We rent fishing gear from beach shops, mostly to first-time users, and each unit goes out several times a day. We need a waterproof heavy-lift fishing quadcopter that carries baited lines out past the surf and drops them; we expect to take 2,000 a year.

1. It lifts 3.5 kg of bait, sinkers and line with its camera aboard.
2. It carries two lines at once and drops each on its own command.
3. It sends a live picture, from the horizon to straight down, and stays under control out to 1 km over water.
4. It flies for at least 5 minutes with the full load.
5. It meets IP67, and stands salt spray, wet sand, shallow-water landings and a daily rinse.
6. If it comes down in the sea, even with its load still on, it floats until a boat reaches it.
7. Ready to fly, without its load, it weighs no more than 4.5 kg.
8. It packs into a case with 400 x 320 x 230 mm of room inside. The propellers may travel separately.
9. A customer can set it up and pack it without tools, and can't run a propeller on the wrong motor or put the battery in the wrong way.
10. The battery is a six-cell, 22.2 V lithium pack that lifts out, so that our present chargers serve it.
11. Our workshops can replace the landing gear or a complete arm with hand tools and without soldering.

# The design

**What the load asks of each rotor**

The aircraft comes to 3.93 kg, so take-off mass is 7.43 kg: 73 N, or 18.2 N per rotor. Each motor gives 0.95 N m at 40 A (60 / (2π x 400) = 0.024 N m per ampere). I estimate hover with full load at 0.5 N m. Thrust follows torque, so full thrust is about 18.2 x 0.95 / 0.5 = 35 N per rotor. That is the load case for arms, joints and motors.

**Design decisions**

1. **Propellers sized by the five minutes.** Ideal hover power is 18.2^1.5 / √(2 x 1.2 x 0.129) = 140 W per rotor with 16-inch propellers. At 38 % overall efficiency, four draw 66 A. The 8.8 Ah pack, used to 80 %, then lasts 6.4 minutes. Twelve-inch propellers would draw about 88 A and last 4.8 minutes. Eighteen-inch ones would leave 18 mm between neighbouring discs at this motor spacing of 475 mm; sixteen-inch ones leave 69 mm.

2. **Arms that fold at two heights.** Open, the pods span 522 mm, so fixed arms miss the case. Plug-off arms would put live contacts in salt water at every set-up. The arms therefore fold by 133 degrees about upright pins. Front arms lie at 126 mm above ground and rear arms at 151 mm, so the 20 mm tubes cross with 5 mm between them.

3. **A collar, not the hinge pin, carries the lift.** At the joint's mouth full thrust bends the arm with 35 N x 197 mm = 6.9 N m. At the 3 mm pin it is 7.7 N m, and on the pin alone that couple would act over a 9 mm tongue, with about 850 N at each side. A threaded collar instead draws the knuckle's flange onto a 24 mm stub on the hull. The carbon tube, 20 x 18 mm, sees 35 N x 190 mm / 270 mm³ = 25 MPa. Under the stub the shoulder has a 3.4 mm wall with two webs back to the bulkhead. The slotted, threaded ASA stub is weaker than the tube: its stress, with preload, notches, fatigue and creep, must still be worked out.

4. **Motors that flood, electronics that don't.** A rubbing shaft seal would wear in sandy water. The motor is left open instead, with a resin-coated stator, sealed stainless bearings and a drain. Below it, a sealed aluminium pod holds the speed controller, pressed through a gap pad to the pod's roof. Controllers in the hull would heat a closed plastic box and send three phase leads through each fold.

5. **Propellers meant to refuse the wrong motor.** A six-lobed spline drives each hub, and a ribbed hand nut holds it. Threads are right-handed on anticlockwise rotors and left-handed on the others, so air drag tightens the nut. Anticlockwise hubs carry a pin that enters a socket in their own shafts and strikes the pin on the others.

6. **A dry hull in three parts.** The hull is ASA, which stands sunlight and lets satellite signals through. A lower rim and a cast aluminium belly plate close it. The plate takes heat from the main switch and video transmitter, and carries camera, release and buoy on blind threads. Hull and belly gaskets are soft wedges, 3.2 mm high in 2.4 mm grooves, because the rim bows between its eight screws.

7. **One pin for two lines.** Two servos would need a second sealed lead and another 60 g. One stainless pin crosses two slots in an aluminium fork. Drawn back 9 mm it frees the first line, and at 18.5 mm the second. With a friction of 0.35 under the line's ring and again in the bore, the pull is 2 x 0.35 x 34 N = 24 N. On the 19 mm crank that is 0.46 N m, against the servo's 1.3 N m peak.

8. **Gas instead of foam for flotation.** The sealed hull displaces about 2.5 litres. Arms, motors and load displace a little too, so with the load still on some 4.5 kg is left to carry. That much foam would be larger than the hull. A water-triggered 12 g cartridge fills a 6-litre bladder, which carries 6.1 kg in sea water.

9. **A battery that is its own lid.** The pack drops into a well onto a keyed connector, and its cover completes the hull's top. Four quarter-turn latches press it onto a silicone seal, and a turn button swings over its front edge. Turned end for end, the pack stands on the connector and can't go down. Soft foam above the cells leaves them room to swell, and the case has a relief vent.

10. **Camera and antennas.** The camera tilts from level to straight down on a direct-drive motor, in a yoke on four rubber dampers. Two antennas hinge beside the hull; upright they reach 250 mm, so they fold down for the case.

**Leads through the folds**

- Two 3 mm power wires and a 1.6 mm signal lead run through each tube. They bend round a horn of 6 mm radius at the hinge, and the length that the fold draws out lies coiled in the tube. A bending test must show how many folds they last.
- Each power pair ends in a keyed plug inside the hull. Silicone seals close both bulkhead and pod, since the tube floods.
- The release and camera leads pass the belly through sealed grommets.

**Making 2,000 a year**

- Injection moulding: hull, rim, battery case and battery cover; knuckles, collars, latches and leg sockets in glass-filled nylon. Slides form the hull's hinge slots.
- Die casting: belly plate, pods, pod caps and camera back, with draft on the walls; screw holes are drilled afterwards.
- Turning and milling: motor bases, bells, shafts, propeller hubs, and the release's bracket, crank and pin.
- Laser cutting, with bends where needed: yoke, gimbal plate, buoy bracket, latch cams.
- Rubber moulding: the shaped seals and the power button.
- Bought: propellers, carbon tubes, stators, magnet rings, bearings, servo, cells, radios, inflator.

**Assembly and service**

1. Fit inserts, well seal, latch keepers and antennas to the hull.
2. Thread wire seal, knuckle, tube, collar and pod onto each arm's wires; solder the controller and close the cap.
3. Fit radios, arm plugs and boards from below, and the battery socket from above, through the well.
4. Screw on the rim, then the belly plate with its release.
5. Add camera, landing gear, buoy, battery and propellers.

One side of the landing gear comes off with eight screws. For an arm, the workshop also removes the buoy, which hangs under some of the rim's screws, the port cover, the rim with the belly, and a shoulder plate: 23 screws in all. It then unplugs the leads, knocks out the hinge pin, and seals the new arm's wires into the bulkhead.

**Check against the brief**

1. Lift 3.5 kg: to be tested. Estimated full thrust is 140 N against 73 N.
2. Two separate drops: the first is met. The 19 mm stroke passes the second slot by only 0.5 mm, which play can use up, so the crank must swing beyond its 62 degrees.
3. Picture from level to straight down: met, by 90 degrees of tilt. Range of 1 km: to be tested.
4. Five minutes: to be tested; 6.4 estimated.
5. IP67: to be tested. The weak place is the hull gasket midway between screws, where I estimate that 10 % of squeeze remains after creep. Motor bearings will wear in salt water, and one that seizes in flight brings the aircraft down: running in salt water must set the hours after which an arm is changed. That run must include wet sand, which can enter the 0.3 mm air gap, and salt spray, which can corrode the pods at their carbon tubes. Shallow-water landings and the daily rinse aren't met yet, since a wave or a hose can set off the buoy. Its inflator must fire on depth of immersion instead of wetting, which may cost some mass and room.
6. Floating: not met yet with the load on, and to be tested. If the bladder pulls straight away from the belly with the load still on, its bracket yields at the surface. It must be made stouter, worked out with its screw for the bladder's full pull of 6.1 x 9.81 = 60 N from any side, since a slanting pull bends it harder. Crews should lift the aircraft by its skids. At 5 m depth the cartridge fills only 6.5 / 1.5 = 4.3 litres, too little, so the new inflator must fire sooner.
7. Mass: met, 3.93 kg against 4.5.
8. Case: met, 340 x 276 x 194 mm with antennas down and propellers off.
9. No tools, no wrong battery fit: met. Wrong propellers: not met yet. Their nuts don't screw on, but the hubs still enter the spline by 2 mm and can be driven; longer keys, on both hands, must keep them out. Backing off four collars is the slow part, and the order matters: antennas fold first, then the rear arms, then the front arms.
10. Battery: met, 22.2 V, six cells. Use of the present chargers is open: the pack's connector doesn't fit them directly and has no balance contacts. A charging lead must be added, and the shops must tell us their chargers' plug and whether they need a balance lead.
11. Repairs: met for the landing gear. An arm needs no soldering either, but it is a long job, and the hull's tightness must be tested again afterwards.

One more point is open: the lens clears the ground by 13 mm when it looks straight down, so the camera must be level before landing. Within 30 m of the take-off point the flight controller is to level it below a height of 3 m; anywhere else that is left to a first-time user, so a downward range sensor must be added.

I haven't yet put the new inflator and the stouter buoy bracket into the model below. The inflator has to be chosen first, since its shape sets how the bracket grips it and how far from the belly the bladder pulls. Both hold up the aircraft's release, and so do the running test of the bearings and the other changes, calculations and tests named above.

design.py (build123d, millimetres) builds the pieces and their assembly, and ends with product, the parts list, where each made piece names the folder of its shop programs. Its other words: bodies: what moves as one, the first standing still; joins: how the copies of a body hold; joints: a tree, each at 0 in the pose drawn; stops: copies that meet at the end of a range; loops: pins that close a linkage; cables: drawn only; order: each copy with the way it comes from, and how far; show: about six seconds of the product at work; carries: the load of its use; yearly: how many are made in a year; spec: the ratings, loads, sizes and flows of such a product; drives: what moves each axis; tools: tool points with their payload; balances: it walks, flies, swims or balances. Part 1 of 5:

FILE: design.py
"""Waterproof heavy-lift fishing quadcopter, with tilt camera, dual line release and inflating buoy. The nose is +Y."""

import math
from copy import deepcopy
from functools import cache

from build123d import *


DRAFT, RIB_DRAFT = 1.0, 0.6
SHUT_OFF = 3  # lean of the steps at which a mould's halves shut on each other
WALL = 2.2
COVE_R, ROOT_R = 1.2, 0.5  # inside corners between moulded walls, and at the roots of ribs
CUT, KEEP = Mode.SUBTRACT, Mode.INTERSECT
UP, DOWN = (0, 0, 1), (0, 0, -1)
BOTH = (1, -1)
PILOT_22, PILOT_29 = 1.8, 2.4  # for thread-forming screws 2.2 and 2.9
INSERT_D, INSERT_M3_D, INSERT_L = 3.5, 4, 4  # heat-set inserts M2.5 and M3
INSERT_M2_D, INSERT_M2_L, INSERT_M2_TOP = 3, 3, 8.55  # in the knuckle's spigot
SEAL_SEAT = 0.8  # depth of the seat of a 1 mm O-ring round a screw

# Hull
BELLY_Z, HULL_Z, DECK_Z, TOP_Z = 99.5, 113, 164, 176
HALF_W, HALF_L, CORNER_R = 60.5, 153, 7
STRAIGHT, PINCH, BOW = 85, 8, 6.5  # the sides run straight, then draw in; the ends are bowed
HULL_ROWS = [(HULL_Z, 59.2, 151.5, 151.5), (145, 57.5, 146.5, 145), (177, 54.8, 136.5, 132)]  # height, half width, tail, nose
CROWN_R, EDGE_R, BEAD_H = 280, 2.5, 3
DECK_TAIL, DECK_NOSE = -127.5, 92
DECK_COVE_R, JACK_COVE_R = 0.6, 1  # under the ends of the battery's cover, and round the floor's step for its socket
WELL_W, WELL_L, WELL_Y, WELL_R, WELL_FLOOR = 79, 187, -17.5, 4, 118
FLOOR_UNDER = WELL_FLOOR - 2
LIP_OUT, LIP_W, LIP_H = 1.6, 1.4, 2  # the lip that carries the well seal
BAY_X, BULKHEAD_X = 57, 60  # the watertight wall behind each shoulder
RIM_SCREWS = [(0, s * 138.5) for s in BOTH] + [(a * 41.5, b * 127.5) for a in BOTH for b in BOTH] + [(s * 48.5, -2) for s in BOTH]
BOSS_D, WALL_BOSS_W, BOSS_CORE_D, BOSS_CORE_L = 5.6, 6.8, 3.2, 33

# Shoulders and arms; r runs along an arm from the middle of the aircraft, s across it toward the hinge
FRONT_Z, REAR_Z = 126, 151
ARMS = {"front right": (45, FRONT_Z, -1), "front left": (135, FRONT_Z, 1), "rear left": (225, REAR_Z, -1), "rear right": (315, REAR_Z, 1)}  # heading, height, side of the hinge
SHOULDER_R, SHOULDER_W, SHOULDER_CORNER = 121, 38.5, 3
ROOT_WALL, ROOT_RIB_T, ROOT_RIB_S = 3.4, 2.4, (-8.5, 7.6)  # the wall under the stub, and two webs that carry its lift back to the bulkhead
SHOULDER_COVES = (1, 0.6)  # under the roof; the cell that narrows beside the hinge's post takes the smaller one
SHOULDER_TOP = {FRONT_Z: 151, REAR_Z: 163}
SHOULDER_SCREWS = [(67.8, 49.3), (70, 86.5)]  # M3, whose wider cores reach the shoulder's roof
HINGE_R, HINGE_S, HINGE_D, FOLD = 116.5, 14.5, 3, 133
EYE_D, HORN_R = HINGE_D - 0.03, 6  # the pin is tight in its eye and holds a folded arm, about 0.7 N m; the wires bend round the horn
HINGE_L = {FRONT_Z: 36, REAR_Z: 24}
HINGE_POCKET, LADDER_Y, LADDER_PITCH, POCKET_DEPTH = [(-3.5, 2.7), (-15, 2.7), (-4.5, -3.3)], 39, 10, 1  # in the shoulder's top
STUB_D, STUB_L, STUB_PITCH, STUB_PLAIN, STUB_ROOT, STUB_BORE = 24, 18, 2, 3, 22.2, 13  # a moulded thread with 60 degree flanks
THREAD_PLAY, GROOVE_TIP, TAKEN_UP = 0.3, 0.6, 0.15  # the collar stands drawn tight, its play taken up
TONGUE_T, SLOT_T, SLOT_FLOOR, SLOT_ROOT = 9, 9.3, -7, 110
PLUG_W, PLUG_H, PLUG_X, PLUG_LIP = 12, 6, (55, 56.5, 61), 2  # wire seal in the bulkhead: back, inner face of the wall, tip
WIRE_S = (-3.3, 0, 3.3)  # minus, signal and plus side by side
POWER_D, SIGNAL_D, PHASE_D, COAX_D, LEAD_D = 3, 1.6, 2, 1.2, 2.5
COAX_HOLE, SQUEEZE = 2, 0.12  # for a silicone sleeve
FLANGE_D, FLANGE_R = 22.2, SHOULDER_R + STUB_L - 0.12  # the flange's shallow cone seats in the stub's mouth
TUBE_D, TUBE_BORE, TUBE_R = 20, 18, 146
SPIGOT_END, TUBE_SCREW_R = 183, 177
RIVETS, RIVET_D = [(TUBE_SCREW_R, UP), (TUBE_SCREW_R, DOWN), (222, DOWN), (287, DOWN)], 2
COLLAR_AF, COLLAR_L, COLLAR_R, COLLAR_TRAVEL = 27, 33, SHOULDER_R + 0.4, 20
MOTOR_R = 336

# Pod and motor; heights are from the arm's axis
POD_D, POD_LOW, POD_TOP, POD_BORE = 46.5, -12.5, 11.5, 38.4
FIN_Z, FIN_PITCH, FIN_GAP, FIN_DEPTH, FINS = -10, 3, 1.5, 1, 6
SOCKET_D, SOCKET_END, SOCKET_FLOOR, SOCKET_SCREW = 23, 31.5, 23.5, 27
CAP_D, CAP_TOP, CAP_FLOOR, GLAND_H = 42, -8.6, -10.4, 1.2
CAP_SCREWS = [(s * 12, s * 11) for s in BOTH]
CAP_FIN_PITCH, CAP_FIN_GAP, CAP_DRAFT = 3.2, 1.9, 3
LENS_L, LENS_W, LENS_R, LENS_FLANGE = 31, 14, 4, 1
LIGHT_L, LIGHT_W, LIGHT_T, LIGHT_PEGS = 31, 14.5, 1, [(0, s * 13) for s in BOTH]
ESC_D, ESC_T, ESC_TOP, ESC_SCREWS = 37, 1.6, 1.7, [(s * 10.5, -s * 10.5) for s in BOTH]
ESC_INLET_X, ESC_SIGNAL_X, ESC_LAMP, LAMP_WIRES = -13, -16.6, [(s * 4.4, -11.5) for s in BOTH], [(s * 3.2, -10.5) for s in BOTH]
LAMP_LEAD_D, LAMP_COIL_R, LAMP_TURNS = 1, 3.1, 2
BULK_X, BULK_D, BULK_L, BULK_PITCH, BULK_LEADS_Y = (-1.4, 5.1), 6.3, 15, 2.5, -9.7  # two capacitors lie under the controller
SEAT_Z, ROOF_Z, BASE_D, BASE_SCREW_R = 7.5, 5, 29, 11.2
POD_PAD_T = 2.5  # squeezed by a tenth between roof and transistors
DRAIN_D, DRAIN_WAY = 2, math.degrees(math.atan2(CAP_SCREWS[1][1], CAP_SCREWS[1][0]))  # empties the motor's seat through a screw boss
PHASE_R, PHASE_ARC, POTTING_W, POTTING_H = 17.6, 13, 3.4, 2.5  # the motor's leads are potted in a trough
PHASES = [(PHASE_R * math.cos(math.radians(a)), PHASE_R * math.sin(math.radians(a))) for a in (-PHASE_ARC, 0, PHASE_ARC)]
STATOR_D, STATOR_BORE, STACK_Z, STACK_H, TEETH, MAGNETS = 41, 14, 13.7, 14, 24, 22  # size 4114
SHAFT_D, BEARING_D, BEARING_W, BEARING_Z = 5, 11, 5, (10, 24.5)  # bearing 685
BASE_TOP, BEARING_SEAT = BEARING_Z[1] + BEARING_W, BEARING_D - 0.01
UPPER_SEAT, UPPER_FLOAT = BEARING_D + 0.03, 0.3  # the upper bearing finds its height clear of the shoulder, and is bonded there
CLIP_GROOVE, CLIP_D, CLIP_T = 3.2, 7, 0.6  # E-clip DIN 6799
RING_LOW, RING_TOP, RING_BORE = 12.3, 29, 44.9
TOOTH_W, AIR_GAP, MAGNET_T, MAGNET_L = 2.2, 0.3, 1.2, 13.6
BELL_ROOF, BELL_TOP, SEAT_TOP, CUP_FLOOR, CUP_D, SHAFT_TOP = 30.5, 33.5, 43, 38, 17, 42.5
SEAT_D, SEAT_PITCH, SEAT_RELIEF = 24, 1.5, 36.5  # thread M24 x 1.5, right-handed on the anticlockwise rotors and left-handed on the others, so that air drag tightens each nut
VENTS, VENT_R, VENT_SPOKE, VENT_SILL = 12, 18.8, 2.4, RING_TOP + 0.6
LOBES, LOBE_R, LOBE_D, LOBE_FLOOR, LOBE_PLAY, BELL_BOSS_D = 6, 7.75, 4, 35.5, 0.05, 9  # the spline that drives the hub; it is 2 deep in before the nut meets its thread
KEY_D, KEY_LOW, KEY_L = 3, 40.3, 6  # the clockwise motors' shafts end in a pin, the others' in a socket for the hub's key pin
HUB_FLANGE_D, HUB_FLANGE_TOP, HUB_D, HUB_TOP = 21.8, 46.5, 18, 49.5
NUT_D, NUT_LOW, NUT_TOP, NUT_RIBS = 30.5, 34.5, 49, 12
NUT_THREAD_START, BRAKE_RING = 37.7, (21.2, 1.8)  # the nut's plain skirt slides over an O-ring in the thread's relief, which keeps it from creeping
PROP_BORE, PROP_SCREWS, PROP_HUB_D, PROP_HUB_T, CLAMP_T = 4, [(s * 6, 0) for s in BOTH], 21, 4, 2.5  # propeller 1655, two M3 at 12
BLADE_ROWS = [  # radius, leading edge across and up, trailing edge across and up, thickness
    (8.5, 5.5, 51.3, -5.5, 51.3, 3), (17, 8, 52.2, -8.5, 50.7, 3), (30, 12.5, 54.8, -15, 46.3, 2.8), (50, 16, 56, -21, 42.6, 2.6),
    (75, 16, 56, -21, 45, 2.3), (100, 14.5, 55.6, -19, 47.2, 2), (137, 11, 54.7, -14.5, 49.3, 1.7), (170, 7.5, 54.2, -10, 51.3, 1.4),
    (193, 3.5, 54.3, -6.5, 53.1, 1), (203, -0.5, 54.6, -3.5, 54.3, 0.6)]

# Lower rim and belly plate
RIM_ROWS = [(BELLY_Z, 53, 146), (106, 57, 150.5), (108.5, 60.3, 152.8), (HULL_Z, HALF_W, HALF_L)]  # height, half width, half length
GROOVE_W, GROOVE_H, HULL_GASKET_IN = 2.2, 2.4, 2.1
GASKET_W, GASKET_H, GASKET_TAPER = 1.8, 3.2, 10  # a wedge, widest at the groove's floor, whose soft tip follows the rim as it bows between its screws
RIM_SEAT_Z, RIM_BORE_D, RIM_WASHER_T = 110.3, 6.5, 0.8
RIM_COVE_R = 0.8  # both corners of the gutter between wall and ledge
PLATE_W, PLATE_L, PLATE_R, PLATE_T, PLATE_NOTCH = 92, 252, 15, 2.5, 5
PLATE_TOP, PAD_TOP, PAD_D = BELLY_Z + PLATE_T, BELLY_Z + 7.5, 6.6
BELLY_GASKET = (75.6, 230, 6)  # width, length and corner radius of its middle line
HULL_GASKET_ROOT, BELLY_GASKET_ROOT = HULL_Z - (GROOVE_H + GASKET_H) / 2, PLATE_TOP + (GROOVE_H + GASKET_H) / 2  # at their free height, centred in their grooves as the O-rings are
BELLY_SCREWS = [(0, s * 121) for s in BOTH] + [(a * 38.5, b * 117.5) for a in BOTH for b in BOTH] + [(s * 42.3, y) for s in BOTH for y in (-77, -27, 23, 73)]
RIBS_W, RIBS_Y, RIB_PITCH, RIB_GAP, RIB_DEPTH, RIBS = 63, -107, 3.1, 1.5, 1, 10
BUTTON_AT, BUTTON_D, BUTTON_HOLE = (-13, -96.5), 12.5, 9
PORT_Y, PORT_W, PORT_DEPTH, PORT_T = 28, 26, 2.3, 2
PORT_OPENING = 15  # passes the overmould of a USB micro-B plug, 10.6 x 8.5
PORT_SCREWS = [(a * 9.5, PORT_Y + b * 9.5) for a in BOTH for b in BOTH]
GIMBAL_SCREWS = [(s * 31, y) for s in BOTH for y in (45.5, 106.5)]
SPARE_HOLES = [(s * 11, 107) for s in BOTH]
RELEASE_SCREWS = [(-7, -20), (-7, -40)]
BUOY_SCREW = (16, -93.5)
SERVO_LEAD_AT, LEAD_HOLE, SERVO_LEAD_T = (30, -62.7), 6, 1.2  # the servo's lead is flat
LEAD_SEAL_LIP = 1.2

# Landing gear, front right
UNDER_T, SOCKET_T = 4.4, 2.4
UNDER_Z = HULL_Z - UNDER_T
SOCKET_OUTLINE = [(62.5, 53), (72, 53), (92, 68.5), (86, 74.5), (72, 82.5), (62.5, 82.5)]
SOCKET_SCREWS = [(66.3, 57), (66.3, 78.5), (85.7, 69), (77.5, 62)]
SOCKET_POST = (6, 3.5)  # across and high
SOCKET_GATE, GATE_RELIEF_D = (SOCKET_OUTLINE[-1][0] + 2, SOCKET_OUTLINE[-1][1]), 3  # the socket's recess makes room for its gate's vestige
LEG_D, LEG_BORE, SKID_D, SKID_BORE = 8, 5, 6, 4
FOOT_D, FOOT_L, FOOT_SOCKET_D, FOOT_SOCKET_L, FOOT_PIN_AT = 14.6, 30, 13, 23, 11.5
FOOT_AT, LEG_MOUTH = Vector(126.5, 101, FOOT_D / 2), Vector(75.5, 72.5, 91)
LEG_WAY = (LEG_MOUTH - FOOT_AT).normalized()
LEG_RAKE = math.degrees(math.asin(-LEG_WAY.Y))
LEG_START, LEG_GRIP, SKID_GRIP = 7, 12, 25
LEG_L = (LEG_MOUTH - FOOT_AT).length + LEG_GRIP - LEG_START
SKID_L = 2 * (FOOT_AT.Y - FOOT_L / 2 + SKID_GRIP)

# Antennas, right side
ANTENNA_X, ANTENNA_Y, ANTENNA_Z, ANTENNA_TOP, ANTENNA_SWING = 83, 15, 138, 250, 177
PAD_X, FORK_W, FORK_LOW, FORK_TOP, FORK_T, CHEEK_T, EYE_R = 63, 22, 117, 147, 2.5, 4.3, 5.8
FORK_SCREWS, COAX_Z = (123, 142), 131
ANTENNA_BASE, ANTENNA_BASE_TOP, SHEATH_Z = (16, 17), 168, 160
SHEATH_FOOT, SHEATH_TIP = (12.2, 14), (10.4, 11)

# Battery and its latches
COVER_LOW, COVER_T, FLANGE_Z, FLANGE_T = DECK_Z + 0.4, 2, 168.4, 1.8
SEAL_W, SEAL_H, SEAL_BASE, BEAD_TIP = 4.2, 5.1, 3.6, 0.5  # the battery's flange presses the bead down by 0.7
CASE_T, CASE_LOW, CASE_COVE_R = 1.8, WELL_FLOOR + 0.4, 1
CELL, CELL_Y, CELLS = (68, 150, 7.9), -3.5, 6
SWELL, CUSHION_T, RELIEF_AT = 4.6, 6, (26, -98)  # room for the pouches to grow by a tenth, and the case's relief vent
JACK_Y, JACK, JACK_FLANGE = -96, (23, 11), (31, 19)  # battery connector
JACK_SEAT, JACK_NECK = WELL_FLOOR - 2.4, (21, 10)  # its flange lies on a gasket in the well's floor
LATCH_Z, CAM_Z, CAM_T, CAM_REACH, CAM_HUB_R, CAM_SQUARE, STEM_D = 174.2, 165, 2, 7, 4, 3.4, 5
LATCHES = [(49.5, -22, 0, -90, 1), (-49.5, -22, 0, -90, -1), (0, 84.5, 2, 180, -1), (0, -120, 2, 180, 1)]  # x, y, raised by, heading of the cam, way it opens
KEEPER_SCREWS, KEEPER_W, KEEPER_END, KEEPER_TOP, KEEPER_RAMP, HOOD_W = (10.5, 16.2), 7, 19.5, 169.45, 2, 8.4
KEY_H = 2  # the latch's stop keys
CATCH_AT, CATCH_Z, CATCH_T, CATCH_BOSS_D = (34, 99.5), 175.8, 3, 12.8
CATCH_PIVOT_D, CATCH_FLOOR, CATCH_CORD, CATCH_GAP, CATCH_HEAD_D = 3.5, 1.1, 1.5, 1.25, 7  # an O-ring under the screw's head is the spring of the detent
DETENT_R, DETENT_H, DETENT_PIPS, STOP_PEG = 5, 0.25, (180, 270), 45  # two pips and a stop peg on the boss, by their headings
VENT_AT, VENT_D, VENT_Z, MEMBRANE_D, MEMBRANE_T = (CATCH_AT[0], 111), 7, 174.6, 10, 0.3  # the barometer breathes under the catch's tail

# Boards and modules in the hull
POWER_BOARD, POWER_Y, POWER_Z = (66, 82, 1.6), -70, 109.6
POWER_SCREWS = [(a * 28.5, POWER_Y + b * 36.5) for a in BOTH for b in BOTH]
FLIGHT_BOARD, FLIGHT_Y, FLIGHT_Z, GROMMET_LIP = (50, 55, 1.2), 20, 109.7, 1.4
FLIGHT_SCREWS = [(a * 20, FLIGHT_Y + b * 20) for a in BOTH for b in BOTH]
SOCKET_Z, SIGNAL_SOCKET_Y, SIGNAL_SOCKET_X, RADIO_SOCKET_X = FLIGHT_Z - 1.5, 11, 11.5, 11
GIMBAL_SOCKET_Y, USB_Y, SERVO_SOCKET_X, BUS_SOCKET_X = PORT_Y + 6.8, PORT_Y - 2.8, 8, -2.5
RECEIVER_WAYS, VIDEO_WAYS, GIMBAL_WAYS = 4, 5, 7  # the 12 V sockets have pin counts of their own, so no 5 V lead fits them
ARM_PLUG, ARM_PLUG_PITCH, ARM_PLUG_NOSE = (16, 8, 24), 7.4, 8  # a mated pair: wide, thick, long
HEAT_PADS = {"Power pad": ((14.5, -79), (28, 16), 5, POWER_Z - 1), "Video pad": ((17.5, 62), (18, 18), 2, 106.1)}  # middle, size, thickness, the hot face above
PAD_SQUEEZE = 0.4
POWER_PADS = {FRONT_Z: [(15, -35), (22, -35)], REAR_Z: [(28, -50), (28, -42.5)]}
RADIO_AT, RADIO_EARS, RADIO_Z = [(s * 17.5, 62) for s in BOTH], 13.5, 111.2
GNSS_AT, GNSS_EARS, GNSS_Z = (-4, 110), 23, 160
EAR_T = 1.6

# Line release
SERVO_Y, SERVO_Z = -45, 85.5
SERVO_L, SERVO_W, SERVO_AXIS, SERVO_EARS, SERVO_PITCH = 40.4, 20, 10.1, 54.5, (49.5, 10)  # standard servo
SERVO_MID = SERVO_Y - SERVO_AXIS + SERVO_L / 2
SERVO_SCREWS = [(SERVO_MID + a * SERVO_PITCH[0] / 2, SERVO_Z + b * SERVO_PITCH[1] / 2) for a in BOTH for b in BOTH]
SPLINE_D, SPLINE_ROOT, SPLINE_TEETH = 5.9, 5.4, 25  # 25-tooth servo spline
WEB_X, WEB_T, FORK_X, FOOT_X, BRACKET_FOOT_T = 5, 3, -4, -11, 2.5
LINE_SLOTS, LINE_SLOT_W, LINE_SLOT_TOP, FORK_LOW_Z, FORK_NOSE, GUIDE_END = (6.5, -3), 6, 81, 66.5, 13, -20
PIN_X, PIN_Z, PIN_D, PIN_EYE_Y, PIN_HEAD_D = 0, 70.5, 4, -24, 6.5
CRANK_R, CRANK_REST, CRANK_SWING, CRANK_X, CRANK_T = 19, 20, 62, -8.2, 3.5
CRANK_EYE = (SERVO_Y + CRANK_R * math.sin(math.radians(CRANK_REST)), SERVO_Z - CRANK_R * math.cos(math.radians(CRANK_REST)))
LINK_X, LINK_T, LINK_L = 2, 1, math.dist(CRANK_EYE, (PIN_EYE_Y, PIN_Z))

# Camera and gimbal; the camera's sizes are from its tilt axis
TILT_Y, TILT_Z, STANDOFF_L, SHEET_T = 77, 42, 8, 2
GIMBAL_Z, YOKE_Z, YOKE_X, YOKE_ARM_W = BELLY_Z - STANDOFF_L - SHEET_T, 72, 31.5, 20
DAMPERS, DAMPER_HOLE = [(a * 27, TILT_Y + b * 19) for a in BOTH for b in BOTH], 7
BOX_SCREWS = [(0, TILT_Y + s * 12) for s in BOTH]
TILT_MOTOR_D, TILT_STATOR_SCREWS, TILT_ROTOR_SCREWS = 31, [(0, s * 6.5) for s in BOTH], [(s * 3.5, 0) for s in BOTH]
CAMERA_W, CAMERA_H, CAMERA_X, CAMERA_Z, CAMERA_BACK, CAMERA_SEAM, CAMERA_FRONT, CAMERA_LENS = 44.5, 38, -6.25, -2, -14, 9, 14, 29
CAMERA_SCREWS = [(a * 18.6, b * 15.3) for a in BOTH for b in BOTH]
PIVOT_HOLE, PIVOT_SHIM = 12, 0.5
BACK_SEAM = CAMERA_SEAM - 0.8  # a 1 mm gasket is squeezed between the shells

# Buoy
BUOY_Y, BUOY_Z, INFLATOR_LOW, BUOY_PIN_Z = -114, 83, 74, 88.5  # it hangs behind legs and button, where cartridge and cap screw off
CARTRIDGE_D, CARTRIDGE_L, CARTRIDGE_SEAT, CARTRIDGE_THREAD = 18.6, 83, 9.5, 10  # 12 g, neck 3/8-24 UNF
PACK_X, PACK_L, PACK_W, PACK_LOW, PACK_SEAM, PACK_TOP, PACK_T = -13, 101, 30, 37, 48, 67.5, 1.6
NECK_X, NECK_SCREWS, OUTLET_D = 17, (12.3, 21.7), 4


def level(z):
    return Plane.XY.offset(z)


def facing(at, way, across=None):
    """The place whose Z points the given way."""
    return Location(Plane(origin=at, z_dir=way, x_dir=across))


def below(spots, z):
    """Places of holes, screws and inserts that go in from underneath."""
    return [facing((x, y, z), DOWN) for x, y in spots]


def revolved(profile):
    return Solid.revolve(Face(Wire.make_polygon([(r, 0, z) for r, z in profile])), 360, Axis.Z)


def turned(profile, at=Location(), mode=Mode.ADD):
    """Revolves a list of (radius, height) about the Z of each place."""
    body = revolved(profile)
    add([place * body for place in (at if isinstance(at, list) else [at])], mode=mode)


def posts(spots, start, end, d, draft=0.0, mode=Mode.ADD):
    """Upright posts or holes, d across at the start; they narrow toward the end by the draft."""
    far = d / 2 - abs(end - start) * math.tan(math.radians(draft))
    turned([(0, start), (d / 2, start), (far, end), (0, end)], [Pos(x, y) for x, y in spots], mode)


def drill(d, depth, point=False):
    return revolved([(0, 0.5), (d / 2, 0.5), (d / 2, -depth), (0, -depth - 0.3 * d * point)])


def bores(places, d, depth, point=False):
    """Holes into the faces at the places; a drilled blind one ends in the drill's point."""
    add([place * drill(d, depth, point) for place in places], mode=CUT)


def cored(places, d, depth):
    """Moulded holes, d across at half their depth, with draft."""
    lean = depth / 2 * math.tan(math.radians(RIB_DRAFT))
    add([place * revolved([(0, 0.5), (d / 2 + lean, 0.5), (d / 2 + lean, 0), (d / 2 - lean, -depth), (0, -depth)]) for place in places], mode=CUT)


def countersinks(places, d, head, depth):
    turned([(0, 0.2), (head / 2, 0.2), (head / 2, 0), (d / 2, (d - head) / 2), (d / 2, -depth), (0, -depth)], places, CUT)


def helical_groove(root, crest, start, turns):
    """Cuts the collar's or the stub's right-hand thread about Z, from the root's diameter out past the crest's."""
    depth = (crest - root) / 2 + math.copysign(0.1, crest - root)
    mouth = GROOVE_TIP / 2 + abs(depth) * math.tan(math.radians(30))
    section = Face(Wire.make_polygon([(root / 2 + r, 0, z) for r, z in ((0, -GROOVE_TIP / 2), (depth, -mouth), (depth, mouth), (0, GROOVE_TIP / 2))]))
    turn = Solid.sweep(section, Edge.make_helix(STUB_PITCH, STUB_PITCH, root / 2), is_frenet=True)
    for k in range(turns):
        add(Pos(0, 0, start + k * STUB_PITCH) * turn, mode=CUT)


def edges_at(shape, z):
    """The level edges at that height."""
    return shape.edges().filter_by(lambda edge: all(abs((edge @ t).Z - z) < 0.001 for t in (0, 0.5, 1)))


def roots_at(shape, z):
    """The edges round the largest thing that stands on the level face at that height."""
    wires = [wire for face in shape.faces().filter_by(Plane.XY) if abs(face.center().Z - z) < 0.001 for wire in face.inner_wires()]
    return max(wires, key=lambda wire: wire.length).edges()


def notch_outline(width, top, depth):
    """A notch that is open below, that wide at its top."""
    foot = width / 2 + depth * math.tan(math.radians(SHUT_OFF))
    return [(-foot, top - depth), (foot, top - depth), (width / 2, top), (-width / 2, top)]


def arm_place(arm, r=0.0, flip=False):
    """On an arm's axis at r, X outward; flipped, Y points to the hinge's side."""
    heading, z, side = ARMS[arm]
    return Location((0, 0, z), (0, 0, heading)) * Pos(r, 0, 0) * Rot(180 if flip and side < 0 else 0, 0, 0)


def arm_point(arm, r, s=0.0, z=0.0):
    return (arm_place(arm) * Pos(r, s * ARMS[arm][2], z)).position


def corners(spots):
    """Spots of the front right corner, repeated at the four arms in their order."""
    return [(a * x, b * y) for a, b in ((1, 1), (-1, 1), (-1, -1), (1, -1)) for x, y in spots]


def latch_place(latch):
    """On a latch's axis, X toward its keeper."""
    x, y, raised, heading, _ = latch
    return Location((x, y, raised), (0, 0, heading))


# ---------------------------------------------------------------- Hull

@cache
def plan(half, tail, nose, corner):
    """The hull's outline from above."""
    with BuildSketch() as outline:
        with BuildLine():
            for sx in BOTH:
                Line((sx * half, -STRAIGHT), (sx * half, STRAIGHT))
            for sy, end in ((1, nose), (-1, tail)):
                for sx in BOTH:
                    TangentArc((sx * half, sy * STRAIGHT), (sx * (half - PINCH), sy * (end - BOW)), tangent=(0, sy))
                ThreePointArc((PINCH - half, sy * (end - BOW)), (0, sy * end), (half - PINCH, sy * (end - BOW)))
        make_face()
        fillet([v for v in outline.vertices() if abs(v.Y) > STRAIGHT + 1], corner)
    face = outline.face()
    return face if face.normal_at().Z > 0 else -face


def rim_plan(inset, z):
    return Pos(0, 0, z) * plan(HALF_W - inset, HALF_L - inset, HALF_L - inset, CORNER_R - inset)


@cache
def skin(inset=0.0):
    """The hull's outer form under its crowned top, or the room that lies so far inside it."""
    with BuildPart() as form:
        loft([Pos(0, 0, z) * plan(half - inset, tail - 1.1 * inset, nose - 1.1 * inset, CORNER_R - 1 - inset) for z, half, tail, nose in HULL_ROWS])
        with Locations((0, 0, TOP_Z - CROWN_R)):
            Cylinder(CROWN_R - inset, 3 * HALF_L, rotation=(90, 0, 0), mode=KEEP)
        if not inset:
            fillet(form.faces().sort_by(Axis.Z)[-1].edges(), EDGE_R)
    return form.part


def deck_step(grown=0.0):
    """What is cut from the top for the battery's cover."""
    rise = 20
    lean = rise * math.tan(math.radians(DRAFT))
    with BuildPart() as step:
        with BuildSketch(Plane.YZ):
            Polygon((DECK_TAIL - grown, DECK_Z - grown), (DECK_NOSE + grown, DECK_Z - grown), (DECK_NOSE + grown + lean, DECK_Z + rise), (DECK_TAIL - grown - lean, DECK_Z + rise), align=None)
            fillet(vertices().group_by(Axis.Y)[0], DECK_COVE_R + grown)
        extrude(amount=HALF_W + 5, both=True)
    return step.part


def well_plan(grown, z):
    with BuildSketch(level(z)) as outline:
        with Locations((0, WELL_Y)):
            RectangleRounded(WELL_W + 2 * grown, WELL_L + 2 * grown, WELL_R + grown)
    return outline.sketch


def shoulder_plan(arm, inset, x_from, x_to=200, z=HULL_Z, corner=1.5, end=None):
    """A shoulder's outline between two distances from the middle plane."""
    heading = ARMS[arm][0]
    sx = math.copysign(1, math.cos(math.radians(heading)))
    with BuildSketch(level(z)) as outline:
        with Locations(Rot(0, 0, heading)):
            RectangleRounded(SHOULDER_R - (end or inset), SHOULDER_W - 2 * inset, corner, align=(Align.MIN, Align.CENTER))
        with Locations((sx * (x_from + x_to) / 2, 0)):
            Rectangle(x_to - x_from, 400, mode=KEEP)
    return outline.sketch


def shoulder_screws(arm):
    return corners(SHOULDER_SCREWS)[2 * list(ARMS).index(arm):][:2]


def shoulder_hollow(arm):
    """The flooded room in a shoulder, round its screw bosses, the hinge's post and the webs behind the stub."""
    heading, z, side = ARMS[arm]
    roof = SHOULDER_TOP[z] - WALL
    with BuildPart() as room:
        with BuildSketch(level(HULL_Z)):
            add(shoulder_plan(arm, WALL, BULKHEAD_X, z=0, end=ROOT_WALL))
            fillet(vertices().sort_by_distance((0, 0, 0))[0], 2.4)
        extrude(amount=roof - HULL_Z, taper=RIB_DRAFT)
        with BuildSketch(level(HULL_Z)):  # the bosses run out to the walls, and the one on the hinge's side in to its web
            for spot, way, inward in zip(shoulder_screws(arm), (side, -side), (ROOT_RIB_T, 0)):
                with Locations(Location((*spot, 0), (0, 0, heading + 90 * way)) * Pos(4 - inward / 2, 0)):
                    SlotCenterToCenter(8 + inward, WALL_BOSS_W)
        extrude(amount=roof - HULL_Z, taper=-RIB_DRAFT, mode=CUT)
        with BuildSketch(Plane(Location((0, 0, HULL_Z), (0, 0, heading)))):
            with Locations((HINGE_R + 3, side * (HINGE_S + 3))):
                RectangleRounded(12, 12, 3)
        extrude(amount=roof - HULL_Z, taper=-RIB_DRAFT, mode=CUT)
        with BuildSketch(Plane(Location((0, 0, HULL_Z), (0, 0, heading)))):
            with Locations(*[(SHOULDER_R - 30, side * s) for s in ROOT_RIB_S]):
                Rectangle(60, ROOT_RIB_T)
        extrude(amount=roof - HULL_Z, taper=-RIB_DRAFT, mode=CUT)
        count = len(SOCKET_SCREWS)  # the webs step over the posts of the shoulder plate, and water drains through there
        posts(corners(SOCKET_SCREWS)[count * list(ARMS).index(arm):][:count], HULL_Z, HULL_Z + SOCKET_POST[1] + 0.3, SOCKET_POST[0] + 0.4, DRAFT)
        *small, narrow, middle = faces().filter_by(Plane.XY).group_by(Axis.Z)[-1].sort_by(SortBy.AREA)
        for cells, r in zip(([middle, *small], [narrow]), SHOULDER_COVES):
            fillet([edge for cell in cells for edge in cell.edges()], r)
    return room.part


def hinge_slot(end=SHOULDER_R + STUB_L + 1):
    """The slot for the knuckle, through stub and shoulder; its floor is the open stop."""
    lean = math.tan(math.radians(0.5))
    floor, half = (lambda r: SLOT_FLOOR - (r - SHOULDER_R) * lean), (lambda r: SLOT_T / 2 + (r - HINGE_R) * lean)
    with BuildPart() as slot:
        with BuildSketch():
            Polygon((SLOT_ROOT, floor(SLOT_ROOT)), (end, floor(end)), (end, SHOULDER_W / 2 + 2), (SLOT_ROOT, SHOULDER_W / 2 + 1), align=None)
        extrude(amount=SLOT_T, both=True)
        with BuildSketch(Plane.XZ):
            Polygon((SLOT_ROOT, -half(SLOT_ROOT)), (end, -half(end)), (end, half(end)), (SLOT_ROOT, half(SLOT_ROOT)), align=None)
        extrude(amount=SHOULDER_W, both=True, mode=KEEP)
        turned([(0, 1), (STUB_BORE / 2, 1), (STUB_BORE / 2 + (end - SHOULDER_R - 1) * lean, end - SHOULDER_R), (0, end - SHOULDER_R)], thread_place(SHOULDER_R))
    return slot.part


def stub_pockets(end=SHOULDER_R + STUB_L + 1):
    """A pocket in the end of each of the stub's jaws."""
    floor = SHOULDER_R + STUB_L - 4
    with BuildPart() as pockets:
        with BuildSketch(Plane.YZ.offset(floor)):
            with Locations(*[(0, s * 8.7) for s in BOTH]):
                SlotOverall(6.5, 1.4)
        extrude(amount=end - floor, taper=-RIB_DRAFT)
    return pockets.part


def thread_place(r):
    """Z runs outward along the arm, X toward the hinge."""
    return facing((r, 0, 0), (1, 0, 0), (0, 1, 0))


@cache
def stub():
    with BuildPart() as threaded:
        turned([(0, -1.5), (STUB_D / 2, -1.5), (STUB_D / 2, STUB_L - 1.2), (STUB_D / 2 - 1.2, STUB_L), (0, STUB_L)])
        helical_groove(STUB_ROOT, STUB_D, STUB_PLAIN, 8)
    with BuildPart() as slotted:
        add(thread_place(SHOULDER_R) * threaded.part)
        add([hinge_slot(), stub_pockets()], mode=CUT)
    return slotted.part


def wire_window(inner=72, outer=94):
    """The window for the wire seal, in line with the slot."""
    with BuildPart() as window:
        with BuildSketch(Plane.YZ.offset(inner)):
            SlotOverall(PLUG_W - 0.2, PLUG_H - 0.2)
        extrude(amount=outer - inner, taper=-0.5)
    return window.part


def keeper_spots():
    return [(latch_place(latch) * Pos(u, 0, DECK_Z)).position for latch in LATCHES for u in KEEPER_SCREWS]


def floor_posts():
    """Spots and lower ends of the posts that carry boards and modules."""
    radios = [(x + s * RADIO_EARS, y) for x, y in RADIO_AT for s in BOTH]
    return [(POWER_SCREWS, POWER_Z + POWER_BOARD[2]), (FLIGHT_SCREWS, FLIGHT_Z + FLIGHT_BOARD[2] + GROMMET_LIP), (radios, RADIO_Z)]


GNSS_SCREWS = [(GNSS_AT[0] + s * GNSS_EARS, GNSS_AT[1]) for s in BOTH]


@cache
def hull_room():
    """The dry room under the deck, round the well and all bosses."""
    with BuildPart() as room:
        add(skin(WALL))
        fillet(room.faces().sort_by(Axis.Z)[-1].edges(), EDGE_R - 1)
        add(deck_step(WALL), mode=CUT)
        fillet(room.edges(Select.NEW), COVE_R)
        for arm, (_, z, _) in ARMS.items():
            with BuildPart() as bay:
                extrude(shoulder_plan(arm, WALL, 46, BAY_X - 0.3), SHOULDER_TOP[z] - WALL - HULL_Z, taper=RIB_DRAFT)
                fillet(bay.edges().filter_by(lambda edge: edge.center().Z > HULL_Z + 1), COVE_R)
        with BuildSketch(level(HULL_Z)):  # thins the wall behind the antenna pads
            with Locations(*[(s * (BAY_X - 5.1), ANTENNA_Y) for s in BOTH]):
                Rectangle(10, FORK_W - 2)
        extrude(amount=FORK_TOP - 2 - HULL_Z, taper=RIB_DRAFT)
        with BuildPart(mode=CUT) as tub:
            extrude(well_plan(WALL - 0.5, FLOOR_UNDER), DECK_Z - FLOOR_UNDER, taper=-RIB_DRAFT)
            fillet(edges_at(tub, FLOOR_UNDER), COVE_R + WELL_FLOOR - FLOOR_UNDER)
        fillet(roots_at(room, DECK_Z - WALL), COVE_R)
        with BuildSketch(level(HULL_Z)):
            with Locations(*RIM_SCREWS):
                RegularPolygon(BOSS_D / 2, 8, major_radius=False, rotation=22.5)
        extrude(amount=TOP_Z - HULL_Z, taper=-RIB_DRAFT, mode=CUT)
        for spots, low in floor_posts():
            posts(spots, low, WELL_FLOOR, 4.8, -DRAFT, CUT)
        posts(GNSS_SCREWS, GNSS_Z, TOP_Z, 4.4, -RIB_DRAFT, CUT)
        posts([(p.X, p.Y) for p in keeper_spots()], DECK_Z - 7, DECK_Z, 4.4, -DRAFT, CUT)
        posts([CATCH_AT], CATCH_Z - 9, TOP_Z, WALL_BOSS_W, -DRAFT, CUT)
        with BuildSketch(level(JACK_SEAT - 2)):  # the floor steps down under the battery socket's flange
            with Locations((0, JACK_Y)):
                RectangleRounded(JACK_FLANGE[0] + 4.4, JACK_FLANGE[1] + 4.4, 5)
        extrude(amount=3, taper=-DRAFT, mode=CUT)
        fillet(roots_at(room, FLOOR_UNDER), JACK_COVE_R)
    return room.part


def under_stub(arm, start):
    """What lies in a stub's shadow, from that distance outward; it widens toward the rim."""
    z = ARMS[arm][1]
    outline = Face(Wire.make_polygon([(start, s, high) for s, high in notch_outline(STUB_D + 1, 0, z - HULL_Z)]))
    return arm_place(arm) * Solid.extrude(outline, (70, 0, 0))


def shoulder(arm):
    heading, z, side = ARMS[arm]
    with BuildPart() as block:
        extrude(shoulder_plan(arm, 0, 45, corner=SHOULDER_CORNER), SHOULDER_TOP[z] - HULL_Z, taper=RIB_DRAFT)
        with BuildPart():
            with BuildSketch(Plane(arm_place(arm, SHOULDER_R) * Rot(90, 0, 0))):  # under the stub the draft runs the other way
                Polygon((-1, 0), (-1, HULL_Z - z), (0, HULL_Z - z), ((z - HULL_Z) * math.tan(math.radians(0.55)), 0), align=None)
            extrude(amount=SHOULDER_W / 2, both=True)
            add(under_stub(arm, SHOULDER_R - 2), mode=KEEP)
        with BuildSketch(Plane(Location((0, 0, SHOULDER_TOP[z]), (0, 0, heading)))):  # pockets beside the hinge pin
            for way in BOTH:
                Polygon(*[(HINGE_R + r, side * (HINGE_S + s)) for r, s in (corner[::way] for corner in HINGE_POCKET[::way * side])], align=None)
            fillet(vertices(), 0.7)
        extrude(amount=-POCKET_DEPTH, mode=CUT)
        with BuildSketch(level(SHOULDER_TOP[z])):  # a row of pockets along the hull's side
            for k in range(4):
                with Locations(corners([((BAY_X + BULKHEAD_X) / 2, LADDER_Y + k * LADDER_PITCH)])[list(ARMS).index(arm)]):
                    RectangleRounded(2.2, LADDER_PITCH - 1.6, 0.6)
        extrude(amount=-POCKET_DEPTH, mode=CUT)
    return block.part


def insert_seats(places, depth, d=INSERT_D, mode=Mode.ADD):
    """Seats of heat-set inserts, cored on beyond the screw's tip."""
    turned([(0, 1), (d / 2, 1), (d / 2, -INSERT_L), (d / 2 - 0.12, -INSERT_L), (d / 2 - 0.12 - depth / 110, -depth), (0, -depth)], places, mode)


def detent_pip(play=0.0):
    """A cone with flanks of 30 degrees."""
    return [(0, 0), (0.9 + play, 0), (0.9 + play - DETENT_H / math.tan(math.radians(30)), DETENT_H), (0, DETENT_H)]


def jack_plan(size, play, z, corner=2):
    with BuildSketch(level(z)) as outline:
        with Locations((0, JACK_Y)):
            RectangleRounded(size[0] + 2 * play, size[1] + 2 * play, corner + play)
    return outline.sketch


@cache
def hull_moulding():
    with BuildPart() as hull:
        add(skin())
        loft([rim_plan(0, HULL_Z), rim_plan(0.1, HULL_Z + BEAD_H - 1), rim_plan(2, HULL_Z + BEAD_H + 1)], ruled=True)
        add(deck_step(), mode=CUT)
        add([shoulder(arm) for arm in ARMS])
        with BuildPart():
            with BuildSketch(level(HULL_Z)):  # antenna pads
                with Locations(*[(s * (PAD_X - 5), ANTENNA_Y) for s in BOTH]):
                    RectangleRounded(10, FORK_W + 1, 1)
            extrude(amount=FORK_TOP + 1 - HULL_Z, taper=RIB_DRAFT)
            extrude(well_plan(LIP_OUT + LIP_W, DECK_Z), LIP_H)
            extrude(well_plan(LIP_OUT, DECK_Z), LIP_H, mode=CUT)
            for latch in LATCHES[2:]:  # plinths of the end keepers
                with BuildSketch(Plane(latch_place(latch) * Pos(0, 0, DECK_Z))):
                    with Locations((CAM_REACH + 0.5, 0)):
                        Rectangle(KEEPER_END - CAM_REACH - 0.5, KEEPER_W, align=(Align.MIN, Align.CENTER))
                extrude(amount=-latch[2])
            posts([CATCH_AT], TOP_Z - 3.5, CATCH_Z, CATCH_BOSS_D, 3)
            turned(detent_pip(), [Pos(*CATCH_AT, CATCH_Z) * Rot(0, 0, a) * Pos(DETENT_R, 0) for a in DETENT_PIPS])
            turned([(0, 0), (0.75, 0), (0.7, 0.9), (0, 0.9)], Pos(*CATCH_AT, CATCH_Z) * Rot(0, 0, STOP_PEG) * Pos(DETENT_R, 0))
            posts([VENT_AT], TOP_Z - 3.8, VENT_Z, MEMBRANE_D + 2, 3)
        add(hull_room(), mode=CUT)
        with BuildPart():
            for spots, low in floor_posts():
                posts(spots, HULL_Z + 0.5, low, 4.8)
            extrude(jack_plan(JACK_NECK, 2.2, JACK_SEAT - 1), POWER_Z + POWER_BOARD[2] - JACK_SEAT + 1, taper=DRAFT)  # the power board bears on this collar
        fillet(roots_at(hull, JACK_SEAT - 2), JACK_COVE_R)
        with BuildPart(mode=CUT) as hollows:
            extrude(well_plan(0, DECK_Z), WELL_FLOOR - DECK_Z, taper=RIB_DRAFT)
            fillet(edges_at(hollows, WELL_FLOOR), COVE_R)
            extrude(jack_plan(JACK_FLANGE, 0.2, JACK_SEAT, 3), WELL_FLOOR - JACK_SEAT)
            extrude(jack_plan(JACK_NECK, 0.1, JACK_SEAT), POWER_Z - JACK_SEAT, taper=-RIB_DRAFT)
            posts([VENT_AT], VENT_Z, VENT_Z - 5, VENT_D, -DRAFT)
            add([shoulder_hollow(arm) for arm in ARMS])
        with BuildPart(mode=CUT):
            add([arm_place(arm, flip=True) * cutter for arm in ARMS for cutter in (hinge_slot(), wire_window())])
            insert_seats(below(RIM_SCREWS, HULL_Z), BOSS_CORE_L)
            insert_seats([Pos(*CATCH_AT, CATCH_Z)], 7)
            for spots, low in floor_posts():
                posts(spots, low, WELL_FLOOR - 1, PILOT_22, RIB_DRAFT)
            posts(GNSS_SCREWS, GNSS_Z, GNSS_Z + 8, PILOT_22, RIB_DRAFT)
            for spot in keeper_spots():
                posts([(spot.X, spot.Y)], spot.Z, spot.Z - 5.5, PILOT_22, RIB_DRAFT)
            for arm, (_, z, _) in ARMS.items():  # leads for the hinge pin's drill, and a way to knock the pin out
                spot, top = [tuple(arm_point(arm, HINGE_R, HINGE_S))[:2]], SHOULDER_TOP[z]
                insert_seats(below(shoulder_screws(arm), HULL_Z), top - HULL_Z - 4.5, INSERT_M3_D)
                posts(spot, top, z + 1, HINGE_D - 0.3, RIB_DRAFT)
                posts(spot, top - HINGE_L[z], z - 1, HINGE_D - 0.3, RIB_DRAFT)
                posts(spot, HULL_Z, top - HINGE_L[z], HINGE_D + 1, RIB_DRAFT)
        add([arm_place(arm, flip=True) * deepcopy(stub()) for arm in ARMS], clean=False)
    return hull.part


def pad_place(side, z):
    """On an antenna pad's drafted face."""
    lean = math.tan(math.radians(RIB_DRAFT))
    return facing((side * (PAD_X - (z - HULL_Z) * lean), ANTENNA_Y, z), (side, 0, 0))

def hull_holes():
    """Holes that are drilled in a jig: place, diameter, depth."""
    pins = [(Pos(arm_point(arm, HINGE_R, HINGE_S, SHOULDER_TOP[z] - z)), HINGE_D - 0.05, HINGE_L[z]) for arm, (_, z, _) in ARMS.items()]
    return pins + [(pad_place(s, z), PILOT_29, 10) for s in BOTH for z in FORK_SCREWS] + [(pad_place(s, COAX_Z), COAX_HOLE, 10) for s in BOTH]


def make_hull():
    with BuildPart() as hull:
        add(hull_moulding(), clean=False)
        add([place * drill(d, depth, point=True) for place, d, depth in hull_holes()], clean=False, mode=CUT)
    return hull.part


def make_wire_seal():
    """Goes slantwise into the bulkhead from inside, so that a pull on the wires, which are potted in it, draws its flange onto the wall; X along the arm, Y toward the hinge."""
    with BuildPart() as seal:
        for grown, (inner, outer) in ((0.3, PLUG_X[1:]), (PLUG_LIP, PLUG_X[:2])):
            with BuildPart():
                with BuildSketch(Plane.YZ.offset(60)):
                    SlotOverall(PLUG_W + 2 * grown, PLUG_H + 2 * grown)
                    for s, d in zip(WIRE_S, (POWER_D, SIGNAL_D, POWER_D)):
                        with Locations((s, 0)):
                            Circle(d / 2, mode=CUT)
                extrude(amount=40)
                with Locations(Rot(0, 0, 45) * Pos((inner + outer) / 2, 0, 0)):
                    Box(outer - inner, 300, 20, mode=KEEP)
    return seal.part


def make_well_seal():
    """Soft silicone on the hull's lip; only its narrow middle bead is pressed, which keeps the latches' load near 60 N each."""
    middle = LIP_OUT + LIP_W / 2
    with BuildPart() as bead:
        loft([well_plan(middle + LIP_W / 2, DECK_Z + SEAL_BASE), well_plan(middle + BEAD_TIP / 2, DECK_Z + SEAL_H)])
        loft([well_plan(middle - LIP_W / 2, DECK_Z + SEAL_BASE), well_plan(middle - BEAD_TIP / 2, DECK_Z + SEAL_H)], mode=CUT)
    with BuildPart() as seal:
        extrude(well_plan(SEAL_W + 0.2, DECK_Z), SEAL_BASE)
        extrude(well_plan(0.2, DECK_Z), SEAL_BASE, mode=CUT)
        with BuildSketch(level(DECK_Z)):  # groove that grips the hull's lip
            add(well_plan(LIP_OUT + LIP_W - 0.15, 0))
            add(well_plan(LIP_OUT + 0.15, 0), mode=CUT)
        extrude(amount=LIP_H, mode=CUT)
        add(bead.part)
        for inner in (0.2, SEAL_W - 0.5):  # a low rib on each side
            extrude(well_plan(inner + 0.7, DECK_Z + SEAL_BASE) - well_plan(inner, DECK_Z + SEAL_BASE), 0.5, dir=UP)
    return seal.part


# ---------------------------------------------------------------- Lower rim and belly

def plate_plan(play, z):
    with BuildSketch(level(z)) as outline:
        RectangleRounded(PLATE_W + 2 * play, PLATE_L + 2 * play, PLATE_R + play)
        with Locations(*RIM_SCREWS[-2:]):
            Circle(PLATE_NOTCH - play, mode=CUT)
        fillet([v for v in outline.vertices() if abs(v.Y) < 20], 3.2)
    return outline.sketch


def belly_loop(width, z):
    w, length, r = BELLY_GASKET
    with BuildSketch(level(z)) as loop:
        RectangleRounded(w + width, length + width, r + width / 2)
        RectangleRounded(w - width, length - width, r - width / 2, mode=CUT)
    return loop.sketch


def hull_loop(width, z):
    return rim_plan(HULL_GASKET_IN - width / 2, z) - rim_plan(HULL_GASKET_IN + width / 2, z)


def rim_rows(inset):
    return [Pos(0, 0, z) * plan(half - inset, end - inset, end - inset, CORNER_R - min(inset, 4)) for z, half, end in RIM_ROWS]


def make_lower_rim():
    ledge, inner = PLATE_TOP + GROOVE_H + 1.6, 4.9
    with BuildPart() as room:
        loft([Pos(0, 0, BELLY_Z + 2.4) * plan(51.7, 145, 145, 4), Pos(0, 0, 107.6) * plan(55.4, 147.9, 147.9, 3), Pos(0, 0, HULL_Z + 2) * plan(HALF_W - inner, HALF_L - inner, HALF_L - inner, 3)], ruled=True)
        with BuildSketch(level(ledge)):
            RectangleRounded(PLATE_W + 4.4, PLATE_L + 4.4, PLATE_R + 2.2)
        extrude(amount=-5, taper=-DRAFT, mode=CUT)
        fillet(edges_at(room, BELLY_Z + 2.4), RIM_COVE_R)
        posts(RIM_SCREWS, HULL_Z, BELLY_Z, RIM_BORE_D + 3.4, -DRAFT, CUT)
        posts(BELLY_SCREWS, PLATE_TOP + 7.3, BELLY_Z, 6.4, -DRAFT, CUT)
    with BuildPart() as rim:
        loft(rim_rows(0), ruled=True)
        extrude(rim_plan(4, HULL_Z), 1.4)  # lip that locates in the hull
        add(room.part, mode=CUT)
        extrude(hull_loop(GROOVE_W, HULL_Z), GROOVE_H, dir=DOWN, mode=CUT)
        extrude(plate_plan(0.2, BELLY_Z), PLATE_T, mode=CUT)
        extrude(belly_loop(GROOVE_W, PLATE_TOP), GROOVE_H, mode=CUT)
        with BuildSketch(level(PLATE_TOP)):
            RectangleRounded(BELLY_GASKET[0] - 5, BELLY_GASKET[1] - 5, BELLY_GASKET[2] - 2.5)
        extrude(amount=5, taper=-DRAFT, mode=CUT)
        posts(RIM_SCREWS, BELLY_Z, RIM_SEAT_Z, RIM_BORE_D, DRAFT, CUT)
        posts(RIM_SCREWS, RIM_SEAT_Z, HULL_Z, 2.9, mode=CUT)
        insert_seats(below(BELLY_SCREWS, PLATE_TOP), 6, mode=CUT)
    return rim.part


def make_hull_gasket():
    with BuildPart() as gasket:
        extrude(hull_loop(GASKET_W, HULL_GASKET_ROOT), GASKET_H, dir=UP)
        draft(gasket.faces().sort_by(Axis.Z)[1:-1], level(HULL_GASKET_ROOT), GASKET_TAPER)
    return gasket.part


def make_belly_gasket():
    with BuildPart() as gasket:
        extrude(belly_loop(GASKET_W, BELLY_GASKET_ROOT), GASKET_H, dir=DOWN, taper=GASKET_TAPER)
    return gasket.part


def rib_grooves():
    """The grooves of the cooling patch as (x from, x to, y); they stop short of the button and the buoy's screw."""
    grooves = []
    for k in range(RIBS):
        y, ends = RIBS_Y + k * RIB_PITCH, [-RIBS_W / 2 + RIB_GAP / 2]
        for (x0, y0), r in ((BUTTON_AT, BUTTON_D / 2 + 1.5), (BUOY_SCREW, 3.5)):
            if abs(y - y0) < r - 0.5:
                ends += [x0 - r - 0.5, x0 + r + 0.5]
        ends.append(RIBS_W / 2 - RIB_GAP / 2)
        grooves += [(a, b, y) for a, b in zip(ends[::2], ends[1::2])]
    return grooves


PLATE_TAPS = GIMBAL_SCREWS + SPARE_HOLES + RELEASE_SCREWS + [BUOY_SCREW]
PLATE_TAP_DEPTH, PORT_TAP_DEPTH = 5.8, 3.8  # blind, so that the belly stays tight


@cache
def belly_casting():
    port_roof = BELLY_Z + PORT_DEPTH + PLATE_T
    with BuildPart() as plate:
        extrude(plate_plan(0, BELLY_Z), PLATE_T)
        posts(PLATE_TAPS, PLATE_TOP, PAD_TOP, PAD_D, 3)
        with BuildSketch(level(PLATE_TOP)):
            with Locations((0, PORT_Y)):
                RectangleRounded(PORT_W + 5, PORT_W + 5, 6)
        extrude(amount=port_roof - PLATE_TOP, taper=3)
        posts(PORT_SCREWS, port_roof, PAD_TOP, 5, 3)
        for at, size, thick, face in HEAT_PADS.values():  # plinths that take the heat of main switch, shunts and video transmitter
            with BuildSketch(level(PLATE_TOP)):
                with Locations(at):
                    RectangleRounded(size[0] + 1.5, size[1] + 1.5, 2)
            extrude(amount=face - thick + PAD_SQUEEZE - PLATE_TOP, taper=5)
        with BuildSketch(level(BELLY_Z)):
            with Locations((0, PORT_Y)):
                RectangleRounded(PORT_W + 0.6, PORT_W + 0.6, 3.8)
        extrude(amount=PORT_DEPTH, taper=3, mode=CUT)
        with BuildSketch(level(BELLY_Z)):
            with Locations((0, PORT_Y)):
                RectangleRounded(PORT_OPENING, PORT_OPENING, 3.5)
        extrude(amount=PAD_TOP - BELLY_Z, taper=-3, mode=CUT)
        with BuildSketch(level(BELLY_Z)):
            for a, b, y in rib_grooves():
                with Locations(((a + b) / 2, y)):
                    SlotCenterToCenter(b - a, RIB_GAP)
        extrude(amount=RIB_DEPTH, mode=CUT)
        for spot, d in ((BUTTON_AT, BUTTON_HOLE), (SERVO_LEAD_AT, LEAD_HOLE)):
            posts([spot], BELLY_Z, PLATE_TOP, d, mode=CUT)
    return plate.part


def make_belly_plate():
    with BuildPart() as plate:
        add(belly_casting())
        countersinks(below(BELLY_SCREWS, BELLY_Z), 2.9, 5.6, PLATE_T + 1)
        bores(below(PLATE_TAPS, BELLY_Z), 3, PLATE_TAP_DEPTH, point=True)
        bores(below(PORT_SCREWS, BELLY_Z + PORT_DEPTH), 2, PORT_TAP_DEPTH, point=True)
    return plate.part


def port_sketch(opening):
    with BuildSketch() as outline:
        RectangleRounded(PORT_W, PORT_W, 3.5)
        Circle(opening / 2, mode=CUT)
    return outline.sketch


PORT_HOLES = [(x, y - PORT_Y) for x, y in PORT_SCREWS]
PORT_COVER_Z = BELLY_Z + PORT_DEPTH - 0.8 - PORT_T


def make_port_cover():
    with BuildPart() as cover:
        extrude(port_sketch(LEAD_HOLE), PORT_T)
        countersinks([facing((x, y, 0), DOWN) for x, y in PORT_HOLES], 2.4, 4.5, PORT_T + 1)
    return cover.part


def port_gasket_outline():
    with BuildSketch() as outline:
        add(port_sketch(PORT_OPENING))
        with Locations(*PORT_HOLES):
            Circle(1.2, mode=CUT)
    return outline.sketch


def make_port_gasket():
    with BuildPart() as gasket:
        extrude(port_gasket_outline(), 1)
    return gasket.part


def make_power_button():
    """A silicone cap that snaps into the belly plate; its plunger stands under the tact switch."""
    neck, top = BUTTON_HOLE / 2 + 0.25, POWER_Z - BELLY_Z - 4.7
    with BuildPart() as button:
        turned([(0, -2), (4.5, -2), (BUTTON_D / 2, -1), (BUTTON_D / 2, 0), (neck, 0), (neck, PLATE_T), (5.8, PLATE_T), (5.2, PLATE_T + 1.2), (3.4, PLATE_T + 1.2), (3.4, -0.8), (2, -0.8), (1.8, top), (0, top)])
    return button.part


def make_lead_seal(panel):
    """A bought rubber grommet for a 6 mm hole, potted round its lead."""
    with BuildPart() as seal:
        turned([(LEAD_D / 2, -LEAD_SEAL_LIP), (4, -LEAD_SEAL_LIP), (4.3, 0), (LEAD_HOLE / 2 + 0.3, 0), (LEAD_HOLE / 2 + 0.3, panel), (4.3, panel),
                (4, panel + LEAD_SEAL_LIP), (LEAD_D / 2, panel + LEAD_SEAL_LIP)])
    return seal.part


def make_servo_lead_potting():
    """Fills the grommet's bore round the cores of the servo's lead."""
    return make_ring(SERVO_LEAD_T, LEAD_D, -LEAD_SEAL_LIP, PLATE_T + LEAD_SEAL_LIP)


def make_vent_membrane():
    with BuildPart() as membrane:
        Cylinder(MEMBRANE_D / 2, MEMBRANE_T, align=(Align.CENTER, Align.CENTER, Align.MIN))
    return membrane.part


# ---------------------------------------------------------------- Landing gear

def socket_plan(play, z):
    with BuildSketch(level(z)) as outline:
        Polygon(*SOCKET_OUTLINE, align=None)
        fillet(outline.vertices(), 2)
        if play:
            offset(amount=play)
    return outline.sketch


def make_shoulder_plate(hand=1):
    """Closes a shoulder from below, drains it and carries the leg socket; front right and rear left, or the other hand."""
    drains = [arm_point("front right", 116.3, s) for s in (-5.5, -0.5, 4.5)]
    weeps = [arm_point("front right", r, s) for r, s in ((116.3, -11.5), (HINGE_R, HINGE_S), (75, 15))]
    with BuildPart() as plate:
        extrude(shoulder_plan("front right", 0, HALF_W + 0.3, corner=SHOULDER_CORNER), -UNDER_T, taper=DRAFT)
        posts(SOCKET_SCREWS, HULL_Z, HULL_Z + SOCKET_POST[1], SOCKET_POST[0], DRAFT)
        extrude(socket_plan(0.3, UNDER_Z), SOCKET_T - 0.4, mode=CUT)
        countersinks(below(SHOULDER_SCREWS, UNDER_Z), 3.4, 6.7, UNDER_T + 1)
        seat = UNDER_Z + SOCKET_T - 0.4
        posts([SOCKET_GATE], UNDER_Z, seat, GATE_RELIEF_D, mode=CUT)
        posts(SOCKET_SCREWS, seat, seat + INSERT_L, INSERT_D, mode=CUT)
        posts(SOCKET_SCREWS, seat, HULL_Z + SOCKET_POST[1], BOSS_CORE_D, mode=CUT)
        with BuildSketch(level(UNDER_Z)):
            with Locations(*[Location((p.X, p.Y, 0), (0, 0, 45)) for p in drains]):
                RectangleRounded(5, 3.6, 1)
        extrude(amount=2, mode=CUT)
        posts([(p.X, p.Y) for p in drains + weeps], UNDER_Z, HULL_Z, 1.8, mode=CUT)
        if hand < 0:
            mirror(about=Plane.YZ, mode=Mode.REPLACE)
    return plate.part


SOCKET_LOW, SOCKET_BOSS_D = UNDER_Z - 0.4, LEG_D + 3.2


@cache
def leg_socket_moulding(hand=1):
    """Drawn from its mould along the leg."""
    outward = Vector(-LEG_WAY.X, -LEG_WAY.Y, 0).normalized()
    mouth = Plane(origin=LEG_MOUTH, z_dir=LEG_WAY, x_dir=(outward - LEG_WAY * outward.dot(LEG_WAY)))
    reach = (SOCKET_LOW - LEG_MOUTH.Z) / LEG_WAY.Z
    with BuildPart() as socket:
        with BuildSketch(mouth):
            Circle(SOCKET_BOSS_D / 2)
        with BuildSketch(Plane(origin=LEG_MOUTH + LEG_WAY * reach + outward * 3.5, z_dir=UP, x_dir=outward)):
            Ellipse(11.4, 6.6)
        loft()
        split(bisect_by=Plane.YZ.offset(SOCKET_OUTLINE[0][0]))
        extrude(socket_plan(0, SOCKET_LOW), SOCKET_T)
        turned([(0, -1), (LEG_D / 2 + 0.5, -0.1), (LEG_D / 2 + 0.15, 0.4), (LEG_D / 2 + 0.04, LEG_GRIP), (3, LEG_GRIP), (2.8, LEG_GRIP + 6), (0, LEG_GRIP + 6)], Location(mouth), CUT)
        turned([(0, LEG_GRIP - 3), (1.5, LEG_GRIP - 3), (2.6, reach + 8), (0, reach + 8)], Location(mouth) * Pos(6.9, 0), CUT)  # cored out
        if hand < 0:
            mirror(about=Plane.YZ, mode=Mode.REPLACE)
    return socket.part


def socket_screw_places(hand):
    return below([(hand * x, y) for x, y in SOCKET_SCREWS], SOCKET_LOW)


def make_leg_socket(hand=1):
    with BuildPart() as socket:
        add(leg_socket_moulding(hand))
        countersinks(socket_screw_places(hand), 2.9, 5.6, SOCKET_T + 1)
    return socket.part


def make_tube(d, bore, length):
    with BuildPart() as tube:
        with BuildSketch():
            Circle(d / 2)
            Circle(bore / 2, mode=CUT)
        extrude(amount=length)
    return tube.part


FOOT_LEG = facing((0, 0, 0), (-math.sin(math.radians(LEG_RAKE)), math.cos(math.radians(LEG_RAKE)), 0), UP)
SKID_END = SKID_GRIP - FOOT_L / 2


def leg_in_foot():
    """The leg as it lies in the foot's mould, its bore plugged."""
    return FOOT_LEG * Solid.make_cylinder(LEG_D / 2, LEG_L, level(LEG_START))
